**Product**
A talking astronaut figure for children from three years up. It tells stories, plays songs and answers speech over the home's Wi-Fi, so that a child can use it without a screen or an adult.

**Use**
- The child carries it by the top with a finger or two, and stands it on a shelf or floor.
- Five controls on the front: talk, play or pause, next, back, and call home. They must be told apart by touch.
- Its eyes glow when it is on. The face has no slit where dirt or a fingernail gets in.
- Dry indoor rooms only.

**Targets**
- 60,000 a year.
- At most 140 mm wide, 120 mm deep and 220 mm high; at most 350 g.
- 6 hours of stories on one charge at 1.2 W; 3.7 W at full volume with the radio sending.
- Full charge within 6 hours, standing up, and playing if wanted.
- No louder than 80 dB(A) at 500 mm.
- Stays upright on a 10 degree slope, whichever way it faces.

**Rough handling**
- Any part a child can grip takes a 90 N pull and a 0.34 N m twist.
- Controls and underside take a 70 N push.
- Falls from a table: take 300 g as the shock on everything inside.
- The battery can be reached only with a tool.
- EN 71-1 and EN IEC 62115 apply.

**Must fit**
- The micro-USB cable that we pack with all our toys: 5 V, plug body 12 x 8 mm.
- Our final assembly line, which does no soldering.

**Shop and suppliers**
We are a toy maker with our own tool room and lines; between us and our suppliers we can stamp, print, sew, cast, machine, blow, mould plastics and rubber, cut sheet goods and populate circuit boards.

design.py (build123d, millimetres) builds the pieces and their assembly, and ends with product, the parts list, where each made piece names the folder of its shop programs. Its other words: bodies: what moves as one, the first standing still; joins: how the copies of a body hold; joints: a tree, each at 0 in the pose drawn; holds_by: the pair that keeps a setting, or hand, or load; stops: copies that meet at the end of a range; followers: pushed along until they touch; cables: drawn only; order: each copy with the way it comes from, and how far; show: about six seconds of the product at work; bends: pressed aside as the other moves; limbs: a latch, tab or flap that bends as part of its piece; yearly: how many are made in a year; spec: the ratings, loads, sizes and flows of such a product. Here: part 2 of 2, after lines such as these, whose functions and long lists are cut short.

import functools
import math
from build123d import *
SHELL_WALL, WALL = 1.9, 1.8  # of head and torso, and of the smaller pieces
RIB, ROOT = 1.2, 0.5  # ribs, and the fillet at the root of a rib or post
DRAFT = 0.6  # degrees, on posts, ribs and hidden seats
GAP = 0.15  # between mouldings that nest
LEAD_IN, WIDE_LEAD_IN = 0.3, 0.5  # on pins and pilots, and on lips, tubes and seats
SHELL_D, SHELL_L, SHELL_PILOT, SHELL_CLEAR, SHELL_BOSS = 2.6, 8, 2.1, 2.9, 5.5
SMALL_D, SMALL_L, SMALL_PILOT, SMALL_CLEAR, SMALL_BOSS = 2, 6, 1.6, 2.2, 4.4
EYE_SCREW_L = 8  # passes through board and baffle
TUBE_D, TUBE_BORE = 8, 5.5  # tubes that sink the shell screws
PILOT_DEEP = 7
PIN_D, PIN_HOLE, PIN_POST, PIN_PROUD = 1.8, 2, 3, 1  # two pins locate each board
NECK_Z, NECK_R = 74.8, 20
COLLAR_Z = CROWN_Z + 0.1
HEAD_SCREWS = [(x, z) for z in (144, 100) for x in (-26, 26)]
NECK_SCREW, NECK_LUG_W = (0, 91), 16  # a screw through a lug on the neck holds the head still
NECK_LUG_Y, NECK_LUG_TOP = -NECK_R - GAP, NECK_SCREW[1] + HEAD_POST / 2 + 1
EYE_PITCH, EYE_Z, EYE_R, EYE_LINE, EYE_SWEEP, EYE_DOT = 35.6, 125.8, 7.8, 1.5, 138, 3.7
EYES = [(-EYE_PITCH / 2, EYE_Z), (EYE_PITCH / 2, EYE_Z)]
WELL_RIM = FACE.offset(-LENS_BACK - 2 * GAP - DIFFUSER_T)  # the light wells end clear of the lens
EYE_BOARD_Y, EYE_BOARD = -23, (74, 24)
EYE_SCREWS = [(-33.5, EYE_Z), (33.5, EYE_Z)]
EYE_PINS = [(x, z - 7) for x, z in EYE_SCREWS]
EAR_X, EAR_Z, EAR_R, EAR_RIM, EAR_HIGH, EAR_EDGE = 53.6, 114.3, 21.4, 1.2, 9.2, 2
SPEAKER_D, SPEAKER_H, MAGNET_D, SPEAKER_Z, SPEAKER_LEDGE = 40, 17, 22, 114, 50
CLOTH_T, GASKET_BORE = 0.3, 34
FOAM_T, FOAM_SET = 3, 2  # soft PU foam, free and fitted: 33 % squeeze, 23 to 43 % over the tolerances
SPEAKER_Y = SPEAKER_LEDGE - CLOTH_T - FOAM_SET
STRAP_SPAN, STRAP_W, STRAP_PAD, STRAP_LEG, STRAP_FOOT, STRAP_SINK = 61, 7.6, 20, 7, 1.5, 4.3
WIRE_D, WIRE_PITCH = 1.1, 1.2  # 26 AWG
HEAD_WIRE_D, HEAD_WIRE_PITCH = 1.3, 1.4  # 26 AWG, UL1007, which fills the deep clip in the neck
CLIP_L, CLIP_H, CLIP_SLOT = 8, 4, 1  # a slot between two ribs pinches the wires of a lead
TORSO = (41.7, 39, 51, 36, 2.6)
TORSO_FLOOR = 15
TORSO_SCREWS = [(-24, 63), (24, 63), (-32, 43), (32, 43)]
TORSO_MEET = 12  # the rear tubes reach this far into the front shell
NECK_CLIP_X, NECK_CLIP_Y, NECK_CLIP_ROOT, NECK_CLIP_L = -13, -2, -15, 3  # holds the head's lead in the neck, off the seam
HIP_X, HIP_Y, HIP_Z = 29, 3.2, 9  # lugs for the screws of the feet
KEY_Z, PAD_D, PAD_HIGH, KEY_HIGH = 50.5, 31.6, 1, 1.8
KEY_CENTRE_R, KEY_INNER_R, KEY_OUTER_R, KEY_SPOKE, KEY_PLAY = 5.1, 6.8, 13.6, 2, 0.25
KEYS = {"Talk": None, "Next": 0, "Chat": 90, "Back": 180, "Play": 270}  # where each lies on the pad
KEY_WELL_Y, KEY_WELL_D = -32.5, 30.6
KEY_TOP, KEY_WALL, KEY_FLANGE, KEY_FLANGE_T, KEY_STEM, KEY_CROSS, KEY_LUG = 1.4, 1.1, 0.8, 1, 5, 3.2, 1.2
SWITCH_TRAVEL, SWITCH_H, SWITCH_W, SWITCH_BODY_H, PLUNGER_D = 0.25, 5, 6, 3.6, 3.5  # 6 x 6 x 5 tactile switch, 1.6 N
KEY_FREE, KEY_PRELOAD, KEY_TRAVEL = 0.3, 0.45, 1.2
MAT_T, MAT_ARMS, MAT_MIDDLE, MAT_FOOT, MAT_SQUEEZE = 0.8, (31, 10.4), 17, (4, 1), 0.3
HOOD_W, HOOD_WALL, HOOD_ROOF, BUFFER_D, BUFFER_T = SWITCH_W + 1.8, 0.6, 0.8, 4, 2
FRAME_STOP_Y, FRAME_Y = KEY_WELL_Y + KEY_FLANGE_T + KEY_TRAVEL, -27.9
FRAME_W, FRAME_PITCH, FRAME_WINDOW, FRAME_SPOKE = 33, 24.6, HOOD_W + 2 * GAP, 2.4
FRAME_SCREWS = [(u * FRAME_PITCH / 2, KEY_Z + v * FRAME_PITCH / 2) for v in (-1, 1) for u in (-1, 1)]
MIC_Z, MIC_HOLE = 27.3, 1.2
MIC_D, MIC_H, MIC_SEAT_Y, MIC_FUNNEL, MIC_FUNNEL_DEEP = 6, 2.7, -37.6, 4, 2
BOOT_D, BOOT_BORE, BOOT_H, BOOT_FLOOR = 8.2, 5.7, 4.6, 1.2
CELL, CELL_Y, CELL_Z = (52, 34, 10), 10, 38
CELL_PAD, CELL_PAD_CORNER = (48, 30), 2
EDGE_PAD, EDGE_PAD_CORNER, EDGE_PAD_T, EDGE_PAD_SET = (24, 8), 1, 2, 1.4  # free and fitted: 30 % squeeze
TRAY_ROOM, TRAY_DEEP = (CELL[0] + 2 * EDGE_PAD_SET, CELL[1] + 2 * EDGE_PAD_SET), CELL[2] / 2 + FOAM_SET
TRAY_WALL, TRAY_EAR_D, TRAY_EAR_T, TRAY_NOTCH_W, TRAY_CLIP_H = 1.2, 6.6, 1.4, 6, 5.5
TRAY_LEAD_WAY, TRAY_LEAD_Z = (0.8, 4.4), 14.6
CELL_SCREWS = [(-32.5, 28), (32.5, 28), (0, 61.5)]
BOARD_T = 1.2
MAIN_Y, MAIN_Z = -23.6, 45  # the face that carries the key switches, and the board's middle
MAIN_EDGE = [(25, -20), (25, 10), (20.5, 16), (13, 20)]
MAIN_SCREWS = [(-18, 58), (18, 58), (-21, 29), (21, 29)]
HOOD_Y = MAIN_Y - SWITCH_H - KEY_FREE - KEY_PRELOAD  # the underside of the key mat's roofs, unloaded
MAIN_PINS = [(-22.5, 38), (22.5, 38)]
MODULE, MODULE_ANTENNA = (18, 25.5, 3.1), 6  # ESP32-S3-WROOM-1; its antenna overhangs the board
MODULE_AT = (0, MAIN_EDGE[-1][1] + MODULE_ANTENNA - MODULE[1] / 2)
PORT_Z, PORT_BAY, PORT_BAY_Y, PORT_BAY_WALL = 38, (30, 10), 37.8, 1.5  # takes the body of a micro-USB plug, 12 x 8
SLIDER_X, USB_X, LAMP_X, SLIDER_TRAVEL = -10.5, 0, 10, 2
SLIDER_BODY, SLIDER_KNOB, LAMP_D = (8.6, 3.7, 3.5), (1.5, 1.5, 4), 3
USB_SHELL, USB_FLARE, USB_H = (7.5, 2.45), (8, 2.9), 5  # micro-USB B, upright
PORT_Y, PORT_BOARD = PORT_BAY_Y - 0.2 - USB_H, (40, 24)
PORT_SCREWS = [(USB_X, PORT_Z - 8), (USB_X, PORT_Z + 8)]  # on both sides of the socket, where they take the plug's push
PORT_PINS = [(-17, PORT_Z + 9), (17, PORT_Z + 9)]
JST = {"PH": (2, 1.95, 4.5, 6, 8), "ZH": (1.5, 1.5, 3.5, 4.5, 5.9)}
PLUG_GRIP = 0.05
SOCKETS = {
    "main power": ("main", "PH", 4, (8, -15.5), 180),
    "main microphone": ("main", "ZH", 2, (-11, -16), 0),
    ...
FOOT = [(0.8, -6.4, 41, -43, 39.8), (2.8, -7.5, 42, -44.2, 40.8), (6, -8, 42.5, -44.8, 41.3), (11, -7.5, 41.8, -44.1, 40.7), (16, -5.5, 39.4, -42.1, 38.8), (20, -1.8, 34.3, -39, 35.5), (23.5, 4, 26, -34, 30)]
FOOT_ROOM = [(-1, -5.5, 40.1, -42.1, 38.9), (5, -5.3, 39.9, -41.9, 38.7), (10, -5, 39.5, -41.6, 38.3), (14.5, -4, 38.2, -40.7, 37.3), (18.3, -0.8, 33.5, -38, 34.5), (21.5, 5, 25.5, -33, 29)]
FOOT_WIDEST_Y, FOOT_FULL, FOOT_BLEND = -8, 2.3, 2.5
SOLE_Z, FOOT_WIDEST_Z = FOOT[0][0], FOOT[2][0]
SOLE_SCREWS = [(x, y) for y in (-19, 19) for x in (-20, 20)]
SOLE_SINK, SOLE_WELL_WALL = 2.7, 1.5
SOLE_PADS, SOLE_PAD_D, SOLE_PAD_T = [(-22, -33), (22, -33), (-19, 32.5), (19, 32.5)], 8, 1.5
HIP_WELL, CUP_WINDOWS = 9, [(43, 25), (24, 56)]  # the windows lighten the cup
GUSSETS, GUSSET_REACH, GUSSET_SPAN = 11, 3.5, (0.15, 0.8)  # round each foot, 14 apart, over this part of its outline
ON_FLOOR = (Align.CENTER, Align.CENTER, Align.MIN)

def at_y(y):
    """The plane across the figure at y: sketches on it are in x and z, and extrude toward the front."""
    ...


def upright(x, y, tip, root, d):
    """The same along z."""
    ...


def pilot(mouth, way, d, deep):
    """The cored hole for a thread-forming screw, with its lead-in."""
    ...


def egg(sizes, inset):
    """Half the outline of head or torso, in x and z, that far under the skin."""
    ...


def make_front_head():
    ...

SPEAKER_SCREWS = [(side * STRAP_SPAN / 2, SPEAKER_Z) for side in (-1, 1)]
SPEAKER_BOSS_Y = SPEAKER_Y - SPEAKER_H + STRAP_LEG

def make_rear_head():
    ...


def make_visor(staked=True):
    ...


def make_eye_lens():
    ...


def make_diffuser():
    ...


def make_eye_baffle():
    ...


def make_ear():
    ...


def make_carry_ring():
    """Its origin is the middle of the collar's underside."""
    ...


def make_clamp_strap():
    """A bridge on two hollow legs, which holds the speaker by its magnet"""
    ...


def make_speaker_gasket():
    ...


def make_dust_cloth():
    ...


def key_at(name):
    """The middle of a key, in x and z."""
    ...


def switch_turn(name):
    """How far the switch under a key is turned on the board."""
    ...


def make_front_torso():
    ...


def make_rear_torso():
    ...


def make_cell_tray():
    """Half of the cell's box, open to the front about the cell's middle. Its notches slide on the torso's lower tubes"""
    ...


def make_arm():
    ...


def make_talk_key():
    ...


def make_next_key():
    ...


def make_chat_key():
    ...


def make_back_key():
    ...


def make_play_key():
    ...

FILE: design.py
def make_key_frame():
    """Its ribs stop the keys and lead a hard press into the shell: 25 MPa under 70 N. The mat's hoods stand in its windows"""
    with BuildPart() as frame:
        with BuildSketch():
            RectangleRounded(FRAME_W, FRAME_W, (FRAME_W - FRAME_PITCH) / 2)
            with Locations(*[(x, z - KEY_Z) for x, z in MAIN_SCREWS[:2]]):  # notches round the board's posts clock it
                Circle(SMALL_BOSS / 2 + 0.4, mode=Mode.SUBTRACT)
        extrude(amount=WALL)
        with BuildSketch():
            Rectangle(FRAME_WINDOW + 2 * WALL, FRAME_WINDOW + 2 * WALL)
            for turn in (45, 135):
                Rectangle(2 * (KEY_OUTER_R + KEY_FLANGE), FRAME_SPOKE, rotation=turn)
        extrude(amount=FRAME_STOP_Y - FRAME_Y)
        with BuildSketch():
            with GridLocations(FRAME_PITCH, FRAME_PITCH, 2, 2):
                Circle(SMALL_CLEAR / 2)
        extrude(amount=WALL, mode=Mode.SUBTRACT)
        with BuildSketch(Plane.XY.offset(FRAME_STOP_Y - FRAME_Y)):
            with Locations(*[(x, z - KEY_Z) for x, z in map(key_at, KEYS)]):
                Rectangle(FRAME_WINDOW, FRAME_WINDOW)
        extrude(amount=FRAME_Y - FRAME_STOP_Y + WALL, taper=-DRAFT, mode=Mode.SUBTRACT)
    return frame.part


def mat_hollows(grow=0):
    """The rooms for the switches in the key mat, that much larger."""
    roof = HOOD_Y - grow
    wide = HOOD_W - 2 * HOOD_WALL + 2 * grow
    with BuildPart() as hollows:
        with BuildSketch(at_y(roof)):
            with Locations(*map(key_at, KEYS)):
                RectangleRounded(wide, wide, 0.4 + grow)
        extrude(amount=roof - MAIN_Y)
    return hollows.part


def make_key_mat():
    """Its hoods drop into the frame's windows, and each stands on the main board by two feet, on the sides where its switch has no legs"""
    seat = FRAME_Y + WALL
    with BuildPart() as mat:
        with BuildSketch(at_y(seat)):
            with Locations((0, KEY_Z)):
                RectangleRounded(MAT_MIDDLE, MAT_MIDDLE, 1.5)
                for turn in (0, 90):
                    RectangleRounded(*MAT_ARMS, 1.5, rotation=turn)
        extrude(amount=-MAT_T)
        with BuildSketch(at_y(seat)):
            with Locations(*[Location(key_at(name), switch_turn(name)) for name in KEYS]):
                with GridLocations(0, HOOD_W - 2 * HOOD_WALL + MAT_FOOT[1], 1, 2):
                    Rectangle(*MAT_FOOT)
        extrude(amount=seat - MAIN_Y - MAT_SQUEEZE)
        with BuildSketch(at_y(seat)):
            with Locations(*map(key_at, KEYS)):
                RectangleRounded(HOOD_W, HOOD_W, 0.4 + HOOD_WALL)
        extrude(amount=seat - HOOD_Y + HOOD_ROOF)
        fillet(mat.edges().group_by(Axis.Y)[0], LEAD_IN)
        with BuildSketch(at_y(HOOD_Y)):
            with Locations(*map(key_at, KEYS)):
                Circle(BUFFER_D / 2)
        extrude(amount=BUFFER_T)
        add(mat_hollows(), mode=Mode.SUBTRACT)
    return mat.part


def make_microphone_boot():
    with BuildPart() as boot:
        with BuildSketch(Plane.XZ):
            bore, lip, port = BOOT_BORE / 2, BOOT_FLOOR + MIC_H, MIC_FUNNEL / 2
            Polygon((port, 0), (BOOT_D / 2 - LEAD_IN, 0), (BOOT_D / 2, LEAD_IN), (BOOT_D / 2, BOOT_H), (bore - 0.3, BOOT_H), (bore - 0.3, lip), (bore, lip), (bore, BOOT_FLOOR), (port, BOOT_FLOOR), align=None)
        revolve()
    return boot.part


def make_cell_pad():
    with BuildPart() as pad:
        with BuildSketch():
            RectangleRounded(*CELL_PAD, CELL_PAD_CORNER)
        extrude(amount=FOAM_T)
    return pad.part


def make_edge_pad():
    with BuildPart() as pad:
        with BuildSketch():
            RectangleRounded(*EDGE_PAD, EDGE_PAD_CORNER)
        extrude(amount=EDGE_PAD_T)
    return pad.part


# ---- Feet

def foot_oval(z, inner, outer, toe, heel, inset=0):
    points = []
    for degrees in range(180, 540, 15):
        c, s = math.cos(math.radians(degrees)), math.sin(math.radians(degrees))
        reach = (abs(c) ** FOOT_FULL + abs(s) ** FOOT_FULL) ** (-1 / FOOT_FULL)
        long = (heel - FOOT_WIDEST_Y if s > 0 else FOOT_WIDEST_Y - toe) - inset
        points.append(Vector((inner + outer) / 2 + ((outer - inner) / 2 - inset) * reach * c, FOOT_WIDEST_Y + long * reach * s, z))
    return Face(Wire([Edge.make_spline(points, periodic=True, parameters=list(range(len(points) + 1)))]))


def both_feet(rows, inset=0):
    with BuildPart() as feet:
        loft([foot_oval(*row, inset) for row in rows])
        split(bisect_by=Plane.YZ)
        mirror(about=Plane.YZ)
    return feet.part


@functools.cache
def torso_cup(out):
    """The hollow of the feet in which the torso sits, that far outside the torso."""
    with BuildPart() as cup:
        with BuildSketch(Plane.YZ):
            add(egg(TORSO, -GAP - out))
            with Locations((0, TORSO_FLOOR - GAP - out)):
                Rectangle(50, 20, align=Align.MIN, mode=Mode.INTERSECT)
        revolve()
    return cup.part


HIPS = [(-HIP_X, -HIP_Y), (HIP_X, HIP_Y)]
SOLE_BOSS_Z = SOLE_Z + SOLE_SINK + WALL


def foot_gussets():
    """Ribs on the wall of the feet, on whose lower ends the edge of the sole bears"""
    rim = foot_oval(SOLE_Z + WALL, *FOOT_ROOM[0][1:]).edge()
    first, last = GUSSET_SPAN
    with BuildPart() as gussets:
        for along in [first + (last - first) * k / (GUSSETS - 1) for k in range(GUSSETS)]:
            with BuildSketch(Plane(rim @ along, x_dir=rim % along, z_dir=(0, 0, 1))):
                Rectangle(RIB, 2 * GUSSET_REACH)
            extrude(amount=FOOT[-1][0], taper=-DRAFT)
        mirror(about=Plane.YZ)
    return gussets.part


def make_feet():
    with BuildPart() as room:
        add(both_feet(FOOT_ROOM))
        add(foot_gussets(), mode=Mode.SUBTRACT)
        add(torso_cup(WALL), mode=Mode.SUBTRACT)
        add([upright(x, y, HIP_Z - WALL, TORSO_FLOOR, HIP_WELL + 2 * RIB) for x, y in HIPS], mode=Mode.SUBTRACT)
        add([upright(x, y, SOLE_BOSS_Z, TORSO_FLOOR, SHELL_BOSS) for x, y in SOLE_SCREWS], mode=Mode.SUBTRACT)
    with BuildPart() as feet:
        add(both_feet(FOOT))
        fillet(feet.edges().filter_by(lambda edge: edge.bounding_box().size.X < 0.01 and edge.bounding_box().size.Z > 5), FOOT_BLEND)
        add(torso_cup(0), mode=Mode.SUBTRACT)
        add(room.part, mode=Mode.SUBTRACT)
        add([upright(x, y, HIP_Z, TORSO_FLOOR + 1, HIP_WELL) for x, y in HIPS], mode=Mode.SUBTRACT)
        with BuildSketch(Plane.XY.offset(HIP_Z - WALL)):
            with Locations(*HIPS):
                Circle(SHELL_CLEAR / 2)
            for window in CUP_WINDOWS:
                RectangleRounded(*window, 4)
        extrude(amount=TORSO_FLOOR, mode=Mode.SUBTRACT)
        add([pilot((x, y, SOLE_BOSS_Z), (0, 0, 1), SHELL_PILOT, PILOT_DEEP + 0.5) for x, y in SOLE_SCREWS], mode=Mode.SUBTRACT)
    return feet.part


def sole_wells(grow=0):
    """The wells that sink the screws into the underside of the sole."""
    return [upright(x, y, SOLE_Z + SOLE_SINK + grow * WALL, SOLE_Z, TUBE_BORE + 2 * grow * SOLE_WELL_WALL) for x, y in SOLE_SCREWS]


def make_sole():
    """A plate that bears on four bosses and, all round its edge, on the gussets of the feet"""
    with BuildPart() as sole:
        extrude(foot_oval(SOLE_Z, *FOOT_ROOM[0][1:], 2 * GAP), WALL, dir=(0, 0, 1))
        chamfer(sole.edges().group_by(Axis.Z)[-1], WIDE_LEAD_IN)
        split(bisect_by=Plane.YZ)
        mirror(about=Plane.YZ)
        add(sole_wells(1))
        deck = sole.faces().filter_by(Plane.XY).filter_by_position(Axis.Z, SOLE_Z + GAP, SOLE_Z + WALL + GAP).sort_by(SortBy.AREA)[-1]
        fillet(deck.inner_wires().edges(), ROOT)
        add(sole_wells(), mode=Mode.SUBTRACT)
        with BuildSketch(Plane.XY.offset(SOLE_Z)):
            with Locations(*SOLE_SCREWS):
                Circle(SHELL_CLEAR / 2)
        extrude(amount=SOLE_SINK + WALL, mode=Mode.SUBTRACT)
        with BuildSketch(Plane.XY.offset(SOLE_Z)):
            with Locations(*SOLE_PADS):
                Circle(SOLE_PAD_D / 2 + 0.2)
        extrude(amount=SOLE_PAD_T - SOLE_Z, mode=Mode.SUBTRACT)
    return sole.part


# ---- Boards

# The top side of the main and eye boards faces the back, that of the port board the front.
BOARDS = {
    "main": Plane((0, MAIN_Y, MAIN_Z), x_dir=(-1, 0, 0), z_dir=(0, 1, 0)),
    "eye": Plane((0, EYE_BOARD_Y, EYE_Z), x_dir=(-1, 0, 0), z_dir=(0, 1, 0)),
    "port": Plane((0, PORT_Y, PORT_Z), x_dir=(1, 0, 0), z_dir=(0, -1, 0)),
}
BOARD_CORNER = 2
BOARD_EDGES = {
    "main": [*MAIN_EDGE, *[(-x, y) for x, y in reversed(MAIN_EDGE)]],
    "eye": [(u * EYE_BOARD[0] / 2, v * EYE_BOARD[1] / 2) for u, v in ((1, -1), (1, 1), (-1, 1), (-1, -1))],
    "port": [(u * PORT_BOARD[0] / 2, v * PORT_BOARD[1] / 2) for u, v in ((1, -1), (1, 1), (-1, 1), (-1, -1))],
}
BOARD_HOLES = {"main": [(-x, z - MAIN_Z) for x, z in MAIN_SCREWS], "eye": [(-x, z - EYE_Z) for x, z in EYE_SCREWS], "port": [(x, z - PORT_Z) for x, z in PORT_SCREWS]}
BOARD_PINS = {"main": [(-x, z - MAIN_Z) for x, z in MAIN_PINS], "eye": [(-x, z - EYE_Z) for x, z in EYE_PINS], "port": [(x, z - PORT_Z) for x, z in PORT_PINS]}
SWITCHES = {name: (-key_at(name)[0], key_at(name)[1] - MAIN_Z) for name in KEYS}


def bare_board(name):
    with BuildPart() as board:
        with BuildSketch() as outline:
            Polygon(*BOARD_EDGES[name], align=None)
            fillet(outline.vertices(), BOARD_CORNER)
            with Locations(*BOARD_HOLES[name]):
                Circle(SMALL_CLEAR / 2, mode=Mode.SUBTRACT)
            with Locations(*BOARD_PINS[name]):
                Circle(PIN_HOLE / 2, mode=Mode.SUBTRACT)
        extrude(amount=BOARD_T)
    return board.part


def make_main_board():
    return bare_board("main")


def make_eye_board():
    return bare_board("eye")


def make_port_board():
    return bare_board("port")


# ---- Bought parts


def make_screw(d, length):
    """Pan head, cross recess, thread-forming."""
    head, high = 0.95 * d, 0.83 * d
    with BuildPart() as screw:
        with BuildSketch(Plane.XZ):
            Polygon((0, -length), (0.1 * d, -length), (d / 2, 0.8 * d - length), (d / 2, 0), (head, 0), (head, 0.48 * d), (0.64 * d, high), (0, high), align=None)
        revolve()
        with BuildSketch(Plane.XY.offset(high)):
            Rectangle(d, d / 5)
            Rectangle(d / 5, d)
        extrude(amount=-d / 2, mode=Mode.SUBTRACT)
    return screw.part


SPEAKER_TAG = (15.5, 8.5)  # the solder tags: out from the axis, and above the rim's face


def make_speaker():
    """The rim's face lies on z = 0, and the magnet points up."""
    rim, magnet = SPEAKER_D / 2, MAGNET_D / 2
    with BuildPart() as speaker:
        with BuildSketch(Plane.XZ):
            Polygon((0, 2.5), (4, 3), (6.5, 4.5), (rim - 4.5, 1.2), (rim - 2.5, 1.2), (rim - 2.5, 0), (rim, 0), (rim, 2.5), (rim - 2, 2.5), (magnet + 1, 8.5), (magnet, 8.5),
                    (magnet, SPEAKER_H - 0.6), (magnet - 0.6, SPEAKER_H), (0, SPEAKER_H), align=None)
        revolve()
        with Locations((SPEAKER_TAG[0] - 0.5, 0, SPEAKER_TAG[1] - 2)):
            Box(5, 9, 4)
    return speaker.part


def make_microphone():
    with BuildPart() as capsule:
        Cylinder(MIC_D / 2, MIC_H, align=ON_FLOOR)
    return capsule.part


def make_cell():
    with BuildPart() as cell:
        Box(*CELL, align=ON_FLOOR)
        fillet(cell.edges().filter_by(Axis.X), 2)
    return cell.part


def make_radio_module():
    wide, long, high = MODULE
    with BuildPart() as module:
        Box(wide, long, 0.8, align=ON_FLOOR)
        with Locations((0, -MODULE_ANTENNA / 2, 0)):
            Box(wide - 2.2, long - MODULE_ANTENNA - 2, high, align=ON_FLOOR)
    return module.part


def make_key_switch():
    with BuildPart() as switch:
        Box(SWITCH_W, SWITCH_W, SWITCH_BODY_H, align=ON_FLOOR)
        with GridLocations(7.5, 4.5, 2, 2):
            Box(1.6, 0.7, 0.3, align=ON_FLOOR)
        with Locations((0, 0, 2 - SWITCH_TRAVEL)):
            Cylinder(PLUNGER_D / 2 + 0.05, 3, align=ON_FLOOR, mode=Mode.SUBTRACT)
    return switch.part


def make_switch_plunger():
    with BuildPart() as plunger:
        with Locations((0, 0, 2)):
            Cylinder(PLUNGER_D / 2, SWITCH_H - 2, align=ON_FLOOR)
    return plunger.part


def make_slide_switch():
    with BuildPart() as switch:
        Box(*SLIDER_BODY, align=ON_FLOOR)
        with Locations((0, 0, 1.5)):
            Box(SLIDER_KNOB[0] + SLIDER_TRAVEL, SLIDER_KNOB[1] + 0.1, 3, align=ON_FLOOR, mode=Mode.SUBTRACT)
    return switch.part


def make_slide_knob():
    with BuildPart() as knob:
        with Locations((0, 0, 1.5)):
            Box(*SLIDER_KNOB[:2], SLIDER_BODY[2] + SLIDER_KNOB[2] - 1.5, align=ON_FLOOR)
    return knob.part


def make_usb_socket():
    """Micro-USB B, upright: the mouth is 6.9 x 1.85, in a flared rim."""
    with BuildPart() as socket:
        with BuildSketch() as shell:
            Rectangle(*USB_SHELL)
            chamfer(shell.vertices().group_by(Axis.Y)[0], 0.9)
        extrude(amount=USB_H)
        with BuildSketch(Plane.XY.offset(USB_H)):
            Rectangle(*USB_FLARE)
        extrude(amount=-0.6)
        with BuildSketch(Plane.XY.offset(USB_H)) as mouth:
            Rectangle(6.9, 1.85)
            chamfer(mouth.vertices().group_by(Axis.Y)[0], 0.75)
            with Locations((0, 0.3)):
                Rectangle(5, 0.6, mode=Mode.SUBTRACT)
        extrude(amount=-3.5, mode=Mode.SUBTRACT)
    return socket.part


def make_charge_lamp():
    with BuildPart() as lamp:
        Cylinder(1.9, 1, align=ON_FLOOR)
        Cylinder(LAMP_D / 2, 5.15, align=ON_FLOOR)
        fillet(lamp.edges().group_by(Axis.Z)[-1], 1.4)
    return lamp.part


def plug_section(series, ways, grip=0):
    """A plug's outline, with the rib that keys it."""
    pitch, beyond, wide, _, _ = JST[series]
    with BuildSketch() as section:
        Rectangle((ways - 1) * pitch + 2 * beyond - 1 + grip, wide - 1)
        with Locations((0, -wide / 2 + 0.5)):
            Rectangle((ways - 1) * pitch, 1)
    return section.sketch


def make_socket(series, ways):
    pitch, beyond, wide, high, _ = JST[series]
    with BuildPart() as socket:
        Box((ways - 1) * pitch + 2 * beyond, wide, high, align=ON_FLOOR)
        with BuildSketch(Plane.XY.offset(1.2)):
            add(plug_section(series, ways))
        extrude(amount=high, mode=Mode.SUBTRACT)
    return socket.part


def make_plug(series, ways):
    pitch, beyond, wide, high, mated = JST[series]
    with BuildPart() as plug:
        with BuildSketch(Plane.XY.offset(1.2)):
            add(plug_section(series, ways, PLUG_GRIP))
        extrude(amount=mated - 1.2)
        with Locations((0, 0, mated - 0.8)):
            Box((ways - 1) * pitch + 2 * beyond, wide, 0.8, align=ON_FLOOR)
    return plug.part


def make_sole_pad():
    with BuildPart() as pad:
        Cone(0.42 * SOLE_PAD_D, SOLE_PAD_D / 2, SOLE_PAD_T, align=(Align.CENTER, Align.CENTER, Align.MAX))
    return pad.part


# ---- Places

FRONT, BACK, UP, DOWN, LEFT, RIGHT = (0, -1, 0), (0, 1, 0), (0, 0, 1), (0, 0, -1), (-1, 0, 0), (1, 0, 0)
TURNED = Rot(Z=180)


def facing(way, x, y, z, x_dir=RIGHT):
    return Location(Plane((x, y, z), x_dir=x_dir, z_dir=way))


def on_top(board, x, y, turn=0):
    return BOARDS[board].location * Location((x, y, BOARD_T), turn)


def underneath(board, x, y, turn=0):
    return BOARDS[board].location * Location((x, y, 0), turn) * Rot(X=180)


def socket_place(name):
    board, _, _, at, turn = SOCKETS[name]
    return on_top(board, *at, turn)


def switch_place(name):
    return underneath("main", *SWITCHES[name], switch_turn(name))


def diffuser_place(x, z):
    return Location(WELL_RIM.shift_origin(Axis((x, 0, z), FRONT)))


if __name__ == "__main__":
    ear, arm, diffuser, sole_pad = make_ear(), make_arm(), make_diffuser(), make_sole_pad()
    cell_tray, cell_pad, edge_pad = make_cell_tray(), make_cell_pad(), make_edge_pad()
    shell_screw, small_screw, eye_screw = make_screw(SHELL_D, SHELL_L), make_screw(SMALL_D, SMALL_L), make_screw(SMALL_D, EYE_SCREW_L)
    key_switch, plunger = make_key_switch(), make_switch_plunger()
    assembly = Compound(children=[
        Location() * make_front_torso(),  # Front torso-1
        TURNED * make_rear_torso(),  # Rear torso-1
        Location() * make_front_head(),  # Front head-1
        TURNED * make_rear_head(),  # Rear head-1
        Location() * make_visor(),  # Visor-1
        Location() * make_eye_lens(),  # Eye lens-1
        *[diffuser_place(x, z) * diffuser for x, z in EYES],  # Diffuser
        Location() * make_eye_baffle(),  # Eye baffle-1
        *[turn * facing(RIGHT, EAR_X + 0.05, 0, EAR_Z, UP) * ear for turn in (Location(), TURNED)],  # Ear
        Pos(Z=COLLAR_Z) * make_carry_ring(),  # Carry ring-1
        *[turn * arm for turn in (Location(), TURNED)],  # Arm
        Location() * make_feet(),  # Feet-1
        Location() * make_sole(),  # Sole-1
        *[Pos(x, y, SOLE_PAD_T) * sole_pad for x, y in SOLE_PADS],  # Sole pad
        Location() * make_talk_key(),  # Talk key-1
        Location() * make_next_key(),  # Next key-1
        Location() * make_chat_key(),  # Chat key-1
        Location() * make_back_key(),  # Back key-1
        Location() * make_play_key(),  # Play key-1
        facing(BACK, 0, FRAME_Y, KEY_Z, LEFT) * make_key_frame(),  # Key frame-1
        Location() * make_key_mat(),  # Key mat-1
        facing(BACK, 0, MIC_SEAT_Y, MIC_Z) * make_microphone_boot(),  # Microphone boot-1
        facing(BACK, 0, MIC_SEAT_Y + BOOT_FLOOR, MIC_Z) * make_microphone(),  # Microphone-1
        facing(FRONT, 0, SPEAKER_LEDGE, SPEAKER_Z) * make_dust_cloth(),  # Dust cloth-1
        facing(FRONT, 0, SPEAKER_LEDGE - CLOTH_T, SPEAKER_Z) * make_speaker_gasket(),  # Speaker gasket-1
        facing(FRONT, 0, SPEAKER_Y, SPEAKER_Z, DOWN) * make_speaker(),  # Speaker-1
        facing(FRONT, 0, SPEAKER_Y - SPEAKER_H, SPEAKER_Z) * make_clamp_strap(),  # Clamp strap-1
        *[Pos(0, CELL_Y, CELL_Z) * turn * cell_tray for turn in (Location(), TURNED)],  # Cell tray
        facing(BACK, 0, CELL_Y - CELL[2] / 2, CELL_Z) * make_cell(),  # Cell-1
        *[facing(way, 0, CELL_Y + way[1] * CELL[2] / 2, CELL_Z) * cell_pad for way in (BACK, FRONT)],  # Cell pad
        *[facing(way, x, CELL_Y, CELL_Z + way[2] * CELL[1] / 2) * edge_pad for way in (UP, DOWN) for x in (-CELL[0] / 4, CELL[0] / 4)],  # Edge pad
        *[facing(way, way[0] * CELL[0] / 2, CELL_Y, CELL_Z, UP) * edge_pad for way in (LEFT, RIGHT)],  # Edge pad
        BOARDS["main"].location * make_main_board(),  # Main board-1
        BOARDS["eye"].location * make_eye_board(),  # Eye board-1
        BOARDS["port"].location * make_port_board(),  # Port board-1
        on_top("main", *MODULE_AT) * make_radio_module(),  # Radio module-1
        *[switch_place(name) * key_switch for name in KEYS],  # Key switch
        *[switch_place(name) * plunger for name in KEYS],  # Switch plunger
        underneath("port", SLIDER_X, 0) * make_slide_switch(),  # Slide switch-1
        underneath("port", SLIDER_X + SLIDER_TRAVEL / 2, 0) * make_slide_knob(),  # Slide knob-1
        underneath("port", USB_X, 0) * make_usb_socket(),  # USB socket-1
        underneath("port", LAMP_X, 0) * make_charge_lamp(),  # Charge lamp-1
        *[socket_place(name) * make_socket("PH", 4) for name in ("main power", "port power")],  # Power socket
        *[socket_place(name) * make_plug("PH", 4) for name in ("main power", "port power")],  # Power plug
        *[socket_place(name) * make_socket("PH", 5) for name in ("main head", "eye head")],  # Eye socket
        *[socket_place(name) * make_plug("PH", 5) for name in ("main head", "eye head")],  # Eye plug
        socket_place("port cell") * make_socket("PH", 3),  # Cell socket-1
        socket_place("port cell") * make_plug("PH", 3),  # Cell plug-1
        socket_place("eye speaker") * make_socket("PH", 2),  # Speaker socket-1
        socket_place("eye speaker") * make_plug("PH", 2),  # Speaker plug-1
        socket_place("main microphone") * make_socket("ZH", 2),  # Microphone socket-1
        socket_place("main microphone") * make_plug("ZH", 2),  # Microphone plug-1
        *[facing(BACK, x, WALL, z) * shell_screw for x, z in HEAD_SCREWS],  # Shell screw
        *[facing(BACK, x, WALL - TORSO_MEET, z) * shell_screw for x, z in TORSO_SCREWS],  # Shell screw
        *[facing(DOWN, x, y, HIP_Z - WALL) * shell_screw for x, y in HIPS],  # Shell screw
        *[facing(DOWN, x, y, SOLE_Z + SOLE_SINK) * shell_screw for x, y in SOLE_SCREWS],  # Shell screw
        *[facing(BACK, x, NECK_LUG_Y + WALL, z) * shell_screw for x, z in [NECK_SCREW]],  # Shell screw
        *[facing(FRONT, x, CELL_Y - TRAY_EAR_T, z) * shell_screw for x, z in CELL_SCREWS],  # Shell screw
        *[on_top("main", x, y) * small_screw for x, y in BOARD_HOLES["main"]],  # Small screw
        *[on_top("port", x, y) * small_screw for x, y in BOARD_HOLES["port"]],  # Small screw
        *[facing(BACK, x, FRAME_Y + WALL, z) * small_screw for x, z in FRAME_SCREWS],  # Small screw
        *[facing(FRONT, x, SPEAKER_BOSS_Y - STRAP_FOOT, z) * small_screw for x, z in SPEAKER_SCREWS],  # Small screw
        *[on_top("eye", x, y) * eye_screw for x, y in BOARD_HOLES["eye"]],  # Eye screw
    ])


# ---- The product

WHITE, BLACK = "#e4e4e4 plastic", "black plastic"


def made(name, material, finish, **more):
    return {name: {"folder": name.lower().replace(" ", "_"), "material": material, "finish": finish, **more}}


def bought(name, what, material, finish, grams):
    return {name: {"bought": what, "material": material, "finish": finish, "grams": grams}}


def connector(name, series, ways):
    pitch, amps = JST[series][0], {"PH": 2, "ZH": 1}[series]
    return {**bought(f"{name} socket", f"JST {series} {pitch} mm header socket, {ways} ways, {amps} A", "PA6", "#efe8d2 plastic", 0.1 * ways),
            **bought(f"{name} plug", f"JST {series} {pitch} mm crimp plug, {ways} ways, {amps} A", "PA6", "white plastic", 0.08 * ways)}


def copies(name, first, last):
    return [f"{name}-{k}" for k in range(first, last + 1)]


def put(what, way=None, travel=40):
    step = {"put": [what] if isinstance(what, str) else what}
    return {**step, "from": way, "travel": travel} if way else step


def plug_end(name, way):
    """Where a lead leaves (way 1) or enters (way -1) the plug in that socket, with its heading and the step from wire to wire."""
    plane, (pitch, *_, mated) = Plane(socket_place(name)), JST[SOCKETS[name][1]]
    return plane.origin + plane.z_dir * mated, plane.z_dir * way, plane.x_dir * pitch


def lead(colours, d, *way):
    """Wires side by side; each point of the way has a heading and the step from wire to wire."""
    return [{"d": d, "finish": f"{colour} plastic",
             "through": [["figure", list(Vector(at) + Vector(step) * (k - (len(colours) - 1) / 2)), list(Vector(heading))] for at, heading, step in way]}
            for k, colour in enumerate(colours)]

def hood_roof(name):
    (x, z), half, arm = key_at(name), HOOD_W / 2 - HOOD_WALL, MAT_ARMS[0]
    return {"name": f"{name.lower()} hood", "of": "Key mat-1", "box": [[x - half, HOOD_Y - BUFFER_T - GAP, z - half], [x + half, HOOD_Y + GAP, z + half]],
            "at": [x, HOOD_Y, z + arm], "axis": RIGHT, "range": [0, math.degrees((KEY_PRELOAD + KEY_FREE + SWITCH_TRAVEL) / (arm + PLUNGER_D / 2))]}


TACT = "tactile switch 6 x 6 x 5 SMD, 1.6 N, 12 V 50 mA"
SLIDE = "slide switch SS12D00, SPDT with detent, 50 V 0.5 A"
NUMBERED_KEYS = list(enumerate(KEYS, 1))
CLIP_Y, CLIP_Z = SPEAKER_Y - SPEAKER_H - WALL - CLIP_H / 2, SPEAKER_Z - (STRAP_W + CLIP_SLOT) / 2
TRAY_CLIP_Y = CELL_Y - TRAY_DEEP - TRAY_WALL - TRAY_CLIP_H / 2
MATED = {"Power": 2, "Eye": 2, "Cell": 1, "Speaker": 1, "Microphone": 1}

product = {
    "name": "Astronaut story companion robot",
    "yearly": 60000,
    "pieces": {
        **made("Front torso", "ABS", WHITE), **made("Rear torso", "ABS", WHITE),
        **made("Front head", "ABS", WHITE), **made("Rear head", "ABS", WHITE),
        **made("Visor", "PC", "#1c1c1e plastic", set=True),
        **made("Eye lens", "PC", "#19ecec plastic"),
        **made("Diffuser", "PET", "white plastic"),
        **made("Eye baffle", "ABS", BLACK),
        **made("Ear", "ABS", WHITE), **made("Carry ring", "TPU", WHITE), **made("Arm", "ABS", WHITE),
        **made("Feet", "ABS", WHITE), **made("Sole", "ABS", WHITE),
        **{key: piece for name in KEYS for key, piece in made(f"{name} key", "ABS", WHITE).items()},
        **made("Key frame", "ABS", WHITE), **made("Clamp strap", "ABS", WHITE), **made("Cell tray", "ABS", WHITE),
        **made("Microphone boot", "silicone", "black rubber"), **made("Key mat", "silicone", "light grey rubber"),
        **made("Dust cloth", "fabric", "black fabric"),  # polyester mesh
        **made("Speaker gasket", "foam", "black foam"), **made("Cell pad", "foam", "black foam"), **made("Edge pad", "foam", "black foam"),  # soft PU foam
        **made("Main board", "FR4", "green"), **made("Eye board", "FR4", "green"), **made("Port board", "FR4", "green"),
        **bought("Speaker", "loudspeaker 40 mm, 4 ohm 3 W, with its lead", "steel", "zinc steel", 27),
        **bought("Microphone", "electret microphone capsule 6 x 2.7, 2 V 0.5 mA, with its lead", "aluminium", "aluminium", 0.3),
        **bought("Cell", "lithium-polymer cell 103450, 3.7 V 2000 mAh, with protection circuit, NTC thermistor and its lead", "aluminium", "aluminium", 36),
        **bought("Radio module", "Wi-Fi module ESP32-S3-WROOM-1, 3.3 V", "FR4", "nickel", 2.5),
        **bought("Key switch", TACT, "PA6", BLACK, 0.2), **bought("Switch plunger", TACT, "PA6", "dark grey plastic", 0.03),
        **bought("Slide switch", SLIDE, "steel", "nickel", 0.3), **bought("Slide knob", SLIDE, "PA6", BLACK, 0.02),
        **bought("USB socket", "micro-USB B socket, upright, 5 V 1.8 A", "stainless steel 304", "nickel", 0.3),
        **bought("Charge lamp", "red LED 3 mm, 2 V 5 mA", "acrylic", "red plastic", 0.1),
        **connector("Power", "PH", 4), **connector("Eye", "PH", 5), **connector("Cell", "PH", 3),
        **connector("Speaker", "PH", 2), **connector("Microphone", "ZH", 2),
        "Sole pad": {"bought": f"FOOT {SOLE_PAD_D}x{SOLE_PAD_T}", "finish": "light grey rubber"},
        "Shell screw": {"bought": f"TAPPING {SHELL_D}x{SHELL_L}"},
        "Small screw": {"bought": f"TAPPING {SMALL_D}x{SMALL_L}"},
        "Eye screw": {"bought": f"TAPPING {SMALL_D}x{EYE_SCREW_L}"},
    },
    "bodies": {
        "figure": [],
        **{f"{name.lower()} key": [f"{name} key-1"] for name in KEYS},
        **{f"{name.lower()} plunger": [f"Switch plunger-{k}"] for k, name in NUMBERED_KEYS},
        "power slider": ["Slide knob-1"],
    },
    "joins": [
        # Alkoxy-curing silicone, which is not drawn, fills the joint round the staked visor flush.
        ["Visor-1", "Front head-1", "stake"], ["Visor-1", "Eye lens-1", "overmould"],
        # ABS cement in the slot and on the pegs or tubes of one shell only keeps ears and arms from buzzing; the shells still part.
        *[[ear, "Front head-1", "glue"] for ear in copies("Ear", 1, 2)], *[[arm, "Rear torso-1", "glue"] for arm in copies("Arm", 1, 2)],
        *[[film, "Eye baffle-1", "glue"] for film in copies("Diffuser", 1, 2)],
        ["Dust cloth-1", "Rear head-1", "glue"], ["Speaker gasket-1", "Dust cloth-1", "glue"],
        *[[pad, "Cell-1", "glue"] for pad in copies("Cell pad", 1, 2) + copies("Edge pad", 1, 6)],
        *[[pad, "Sole-1", "glue"] for pad in copies("Sole pad", 1, 4)],
        ["Microphone-1", "Microphone boot-1", "press"], ["Microphone boot-1", "Front torso-1", "press"],
        *[[part, "Main board-1", "solder"] for part in ("Radio module-1", "Power socket-1", "Eye socket-1", "Microphone socket-1", *copies("Key switch", 1, 5))],
        *[[part, "Eye board-1", "solder"] for part in ("Eye socket-2", "Speaker socket-1")],
        *[[part, "Port board-1", "solder"] for part in ("Power socket-2", "Cell socket-1", "Slide switch-1", "USB socket-1", "Charge lamp-1")],
        *[[f"{name} plug-{k}", f"{name} socket-{k}", "press"] for name, count in MATED.items() for k in range(1, count + 1)],
    ],
    # No axis is powered: a finger works the five keys and the power slider.
    "joints": [
        *[{"name": name.lower(), "type": "slide", "on": "figure", "moves": f"{name.lower()} key", "at": [key_at(name)[0], KEY_WELL_Y - 3, key_at(name)[1]], "axis": BACK, "range": [0, KEY_TRAVEL]} for name in KEYS],
        *[{"name": f"{name.lower()} switch", "type": "slide", "on": "figure", "moves": f"{name.lower()} plunger", "at": [key_at(name)[0], MAIN_Y - 3, key_at(name)[1]], "axis": BACK, "range": [0, SWITCH_TRAVEL]} for name in KEYS],
        {"name": "power", "type": "slide", "on": "figure", "moves": "power slider", "at": [SLIDER_X, PORT_Y + 2.5, PORT_Z], "axis": RIGHT, "range": [-SLIDER_TRAVEL, 0], "holds_by": ["Slide knob-1", "Slide switch-1"]},
    ],
    "stops": [
        *[{"joint": name.lower(), "at": at, "between": [f"{name} key-1", other]} for name in KEYS for at, other in ((0, "Front torso-1"), (KEY_TRAVEL, "Key frame-1"))],
        *[{"joint": "power", "at": at, "between": ["Slide knob-1", "Slide switch-1"]} for at in (-SLIDER_TRAVEL, 0)],
    ],
    "limbs": [hood_roof(name) for name in KEYS],
    "followers": [
        *[{"joint": f"{name.lower()} hood", "between": [f"{name.lower()} hood", f"{name} key-1"], "toward": -1} for name in KEYS],
        *[{"joint": f"{name.lower()} switch", "between": [f"Switch plunger-{k}", f"{name.lower()} hood"], "toward": -1} for k, name in NUMBERED_KEYS],
    ],
    # Past the click, the key squeezes the mat's pad.
    "bends": [[f"{name.lower()} hood", f"{name} key-1"] for name in KEYS],
    # Supply rails
    #   VBUS 5 V, 0.8 A while a story plays, 1.3 A at full volume with the radio sending: micro-USB socket to the port board. The TP4056 charger takes 0.5 A of it.
    #   VBAT 3.7 V, 1.4 A peak: protected cell; cell lead (plus, minus, thermistor; 26 AWG) to a 1.5 A resettable fuse on the port board.
    #   VSYS: VBUS through a Schottky diode (4.6 V), or else VBAT through a MOSFET that VBUS shuts. On the cable the cell carries no load,
    #     so a charge takes 5 h and ends, whether the figure is on or off.
    #   VSW 3.7 V (4.6 on the cable), 1.4 A peak, 0.32 A while a story plays: VSYS through the MOSFET that the slider switches;
    #     power lead (VSW, ground, USB D- and D+; 26 AWG) to the main board.
    #   3V3, 0.45 A peak: booster (3.66 V from 2 V in) and linear regulator on the main board, for the radio module, the story flash, the microphone stage and the eyes.
    #     Behind the 0.46 ohm of cell, fuse, MOSFETs, leads and plugs, a peak leaves the booster 3.05 V from a cell at 3.7 V, and 2.7 V from a spent one at 3.3 V.
    #     It then draws 0.63 and 0.73 A, and with all tolerances against it the module keeps 3.2 V.
    # Loads and inputs
    #   Speaker, 4 ohm, 0.9 A peak, 1.7 W at most, which the gain of 6 dB also keeps on the cable: MAX98357A on VSW; head lead (speaker pair, ground, 3V3, gate; 26 AWG)
    #     through the neck to the eye board, where the speaker's own lead plugs in. The firmware, which is no part of this design, has to keep it under 80 dB(A) at 500 mm.
    #   Eyes, six LEDs of 2.8 V, 44 mA from 3V3: MOSFET on the eye board; head lead.
    #   Microphone: MCP6001 stage to the module's converter; microphone lead (30 AWG) under the main board.
    #   USB data: from the socket over a TVS array on the port board; power lead to the module.
    #   Keys: five switches on the main board, straight to the module. The slider cuts every load and leaves the charger on the cell.
    # Only two leads cross a seam. Each is clipped to its own half, and has a loop that lets the other half lie beside it.
    "cables": [
        *lead(("red", "black", "white", "green"), WIRE_D, plug_end("port power", 1), ((9.3, 19.8, 50.5), UP, (1.6, 0, 0)), ((9.3, 19.8, 57), UP, (WIRE_PITCH, 0, 0)), ((9, 13, 62.5), FRONT, (WIRE_PITCH, 0, 0)),
              ((8, 4, 62), (-0.1, -1, -0.3), (WIRE_PITCH, 0, 0)), ((4, -2, 54), (-0.3, 0, -1), (0.85, -0.85, 0)), *[((0, TRAY_CLIP_Y, CELL_Z + z), DOWN, (0, -WIRE_PITCH, 0)) for z in (CLIP_L / 2 + 1, -CLIP_L / 2 - 1)],
              ((-11, -2, 22), LEFT, (0, -WIRE_PITCH, 0)), ((-22, -2, 31), UP, (0, -WIRE_PITCH, 0)), ((-15, -4, 43), RIGHT, (0, -WIRE_PITCH, 0)), ((-8, -8, 35.5), DOWN, (1.5, 0, 0)), plug_end("main power", -1)),
        *lead(("red", "black", "yellow"), WIRE_D, *[((x, CELL_Y, CELL_Z + TRAY_LEAD_Z), LEFT, (0, 0, WIRE_PITCH)) for x in (-CELL[0] / 2, -TRAY_ROOM[0] / 2 - TRAY_WALL)],
              ((-32, 14, 52.6), BACK, (0, 0, WIRE_PITCH)), ((-25.5, 20.5, 54), (1, 0.1, 0.3), (0, 0, WIRE_PITCH)), ((-16, 20.5, 58.5), RIGHT, (0, 0, WIRE_PITCH)), ((-9.3, 19.8, 50.5), DOWN, (1.6, 0, 0)), plug_end("port cell", -1)),
        *lead(("red", "black"), 0.8, ((0, MIC_SEAT_Y + BOOT_FLOOR + MIC_H, MIC_Z), BACK, (-2, 0, 0)), ((1.5, -28.5, 24.5), (0.3, 0.5, -0.8), (-1, 0, 0)), ((5, -23, 21.5), (0.4, 0.9, 0), (-1, 0, 0)), ((11, -12, 21), BACK, (-1, 0, 0)),
              ((11, -8, 25), UP, (-1, 0, 0)), plug_end("main microphone", -1)),
        *lead(("red", "black"), WIRE_D, ((0, SPEAKER_Y - SPEAKER_TAG[1], SPEAKER_Z - SPEAKER_TAG[0]), FRONT, (5, 0, 0)), ((-12, 28.5, 103), (-0.3, -0.2, 0.9), (0, 1.3, 0)),
              *[((x, CLIP_Y, CLIP_Z), RIGHT, (0, 1.3, 0)) for x in (-CLIP_L / 2 - 1, CLIP_L / 2 + 1)], ((14, 20.5, 107.5), (0.6, -0.8, 0), (0.9, 0.9, 0)), ((18, 12, 116), UP, (0, 1.3, 0)), ((12, 12, 140), (-0.5, 0, 0.9), (0, 1.3, 0)),
              ((2, 8, 150), (-0.6, -0.8, 0), (-1, 0.9, 0)), ((0, -4, 142), (0, -0.3, -1), (-1.5, 0, 0)), plug_end("eye speaker", -1)),
        *lead(("red", "black", "brown", "orange", "blue"), HEAD_WIRE_D, plug_end("main head", 1), ((-17.5, -6, 54), (0.4, 0.1, 0.9), (0, -HEAD_WIRE_PITCH, 0.3)), ((-14, -8, 65), (0.15, -0.15, 1), (0, -HEAD_WIRE_PITCH, 0)),
              *[((NECK_CLIP_X, NECK_CLIP_ROOT + 6.2, z), UP, (0, -HEAD_WIRE_PITCH, 0)) for z in (NECK_Z - 2, NECK_Z + 4)], ((-8, 2, 98), (0.3, 0.3, 0.9), (-1, -1, 0)), ((0, 1, 114), (0, -0.4, 0.9), (-1.5, 0, 0)), plug_end("eye head", -1)),
    ],
    "order": [
        {"group": "main board", "steps": [
            put("Main board-1"), put(["Radio module-1", "Power socket-1", "Eye socket-1", "Microphone socket-1"], BACK, 15),
            *[put([f"Key switch-{k}", f"Switch plunger-{k}"], FRONT, 15) for k, _ in NUMBERED_KEYS]]},
        {"group": "eye board", "steps": [put("Eye board-1"), put(["Eye socket-2", "Speaker socket-1"], BACK, 15)]},
        {"group": "port board", "steps": [
            put("Port board-1"), put(["Power socket-2", "Cell socket-1"], FRONT, 15), put(["USB socket-1", "Charge lamp-1"], BACK, 15), put(["Slide switch-1", "Slide knob-1"], BACK, 15)]},
        {"group": "baffle", "steps": [put("Eye baffle-1"), put(copies("Diffuser", 1, 2), FRONT, 15)]},
        {"group": "visor", "steps": [put("Eye lens-1"), put("Visor-1", FRONT, 15)]},
        {"group": "face", "steps": [
            put("Front head-1"), put("@visor", FRONT), put("@baffle", BACK, 50), put("@eye board", BACK), put(copies("Eye screw", 1, 2), BACK)]},
        {"group": "back of head", "steps": [
            put("Rear head-1"), put("Dust cloth-1", FRONT, 60), put("Speaker gasket-1", FRONT, 60), put("Speaker-1", FRONT, 60), put("Clamp strap-1", FRONT), put(copies("Small screw", 11, 12), FRONT, 50)]},
        {"group": "microphone", "steps": [put("Microphone boot-1"), put("Microphone-1", BACK, 10)]},
        {"group": "padded cell", "steps": [
            put("Cell-1"), put("Cell pad-1", BACK, 10), put("Cell pad-2", FRONT, 10), put(copies("Edge pad", 1, 2), UP, 10), put(copies("Edge pad", 3, 4), DOWN, 10), put("Edge pad-5", LEFT, 10), put("Edge pad-6", RIGHT, 10)]},
        # The cell lies on the rim of the open shell while its plug goes in, with the slider off.
        put("Rear torso-1"), put("@port board", FRONT, 60), put(copies("Small screw", 5, 6), FRONT, 60), put(["Power plug-2", "Cell plug-1"], FRONT, 60),
        put("Cell tray-1", FRONT), put("@padded cell", FRONT), put("Cell tray-2", FRONT), put(copies("Shell screw", 16, 18), FRONT), put(copies("Arm", 1, 2), FRONT),
        # The chest lies open beside the back when it takes the free end of the power lead.
        {"group": "chest", "steps": [
            put("Front torso-1"), put([f"{name} key-1" for name in KEYS], BACK, 50), put("Key frame-1", BACK), put(copies("Small screw", 7, 10), BACK), put("Key mat-1", BACK), put("@microphone", BACK, 50),
            put("@main board", BACK), put(copies("Small screw", 1, 4), BACK), put(["Eye plug-1", "Microphone plug-1"], BACK), put("Power plug-1", BACK)]},
        put("@chest", FRONT, 50), put(copies("Shell screw", 5, 8), BACK, 70),
        # The back of the head is held off on the speaker's lead while that is plugged in.
        put("@face", FRONT, 70), put("Shell screw-15", BACK), put("Eye plug-2", BACK), put(copies("Ear", 1, 2), BACK), put("Carry ring-1", BACK),
        put("Speaker plug-1", BACK), put("@back of head", BACK, 70), put(copies("Shell screw", 1, 4), BACK, 70),
        put("Feet-1", DOWN), put(copies("Shell screw", 9, 10), DOWN, 25), put("Sole-1", DOWN), put(copies("Shell screw", 11, 14), DOWN, 20), put(copies("Sole pad", 1, 4), DOWN, 10),
    ],
    "show": [
        {"move": {"power": -SLIDER_TRAVEL}, "seconds": 0.4}, {"move": {"power": 0}, "seconds": 0.4}, {"light": True, "seconds": 1},
        *[{"move": {name: to}, "seconds": 0.4} for name in ("talk", "play", "next", "back", "chat") for to in (KEY_TRAVEL, 0)],
    ],
    "spec": {
        "size": [2 * (EAR_X + EAR_HIGH), None, 200],
        "grams": 270,
        "volts": 3.7, "watts": 3.7, "run_hours": 6,  # 3.7 W from a full cell at full volume with the radio sending; 6 h at the usual 1.2 W
        "loads": [{"on": "Carry ring-1", "newtons": 90, "way": UP}, {"on": "Ear-1", "newtons": 90, "way": RIGHT}, {"on": "Arm-1", "newtons": 90, "way": RIGHT},
                  {"joint": "talk", "newtons": 70}, {"joint": "chat", "newtons": 70},
                  *[{"on": "Sole-1", "newtons": 70, "way": UP, "at": [x, y, SOLE_Z]} for x, y in ((17, -38), (0, 0))]],
    },
}
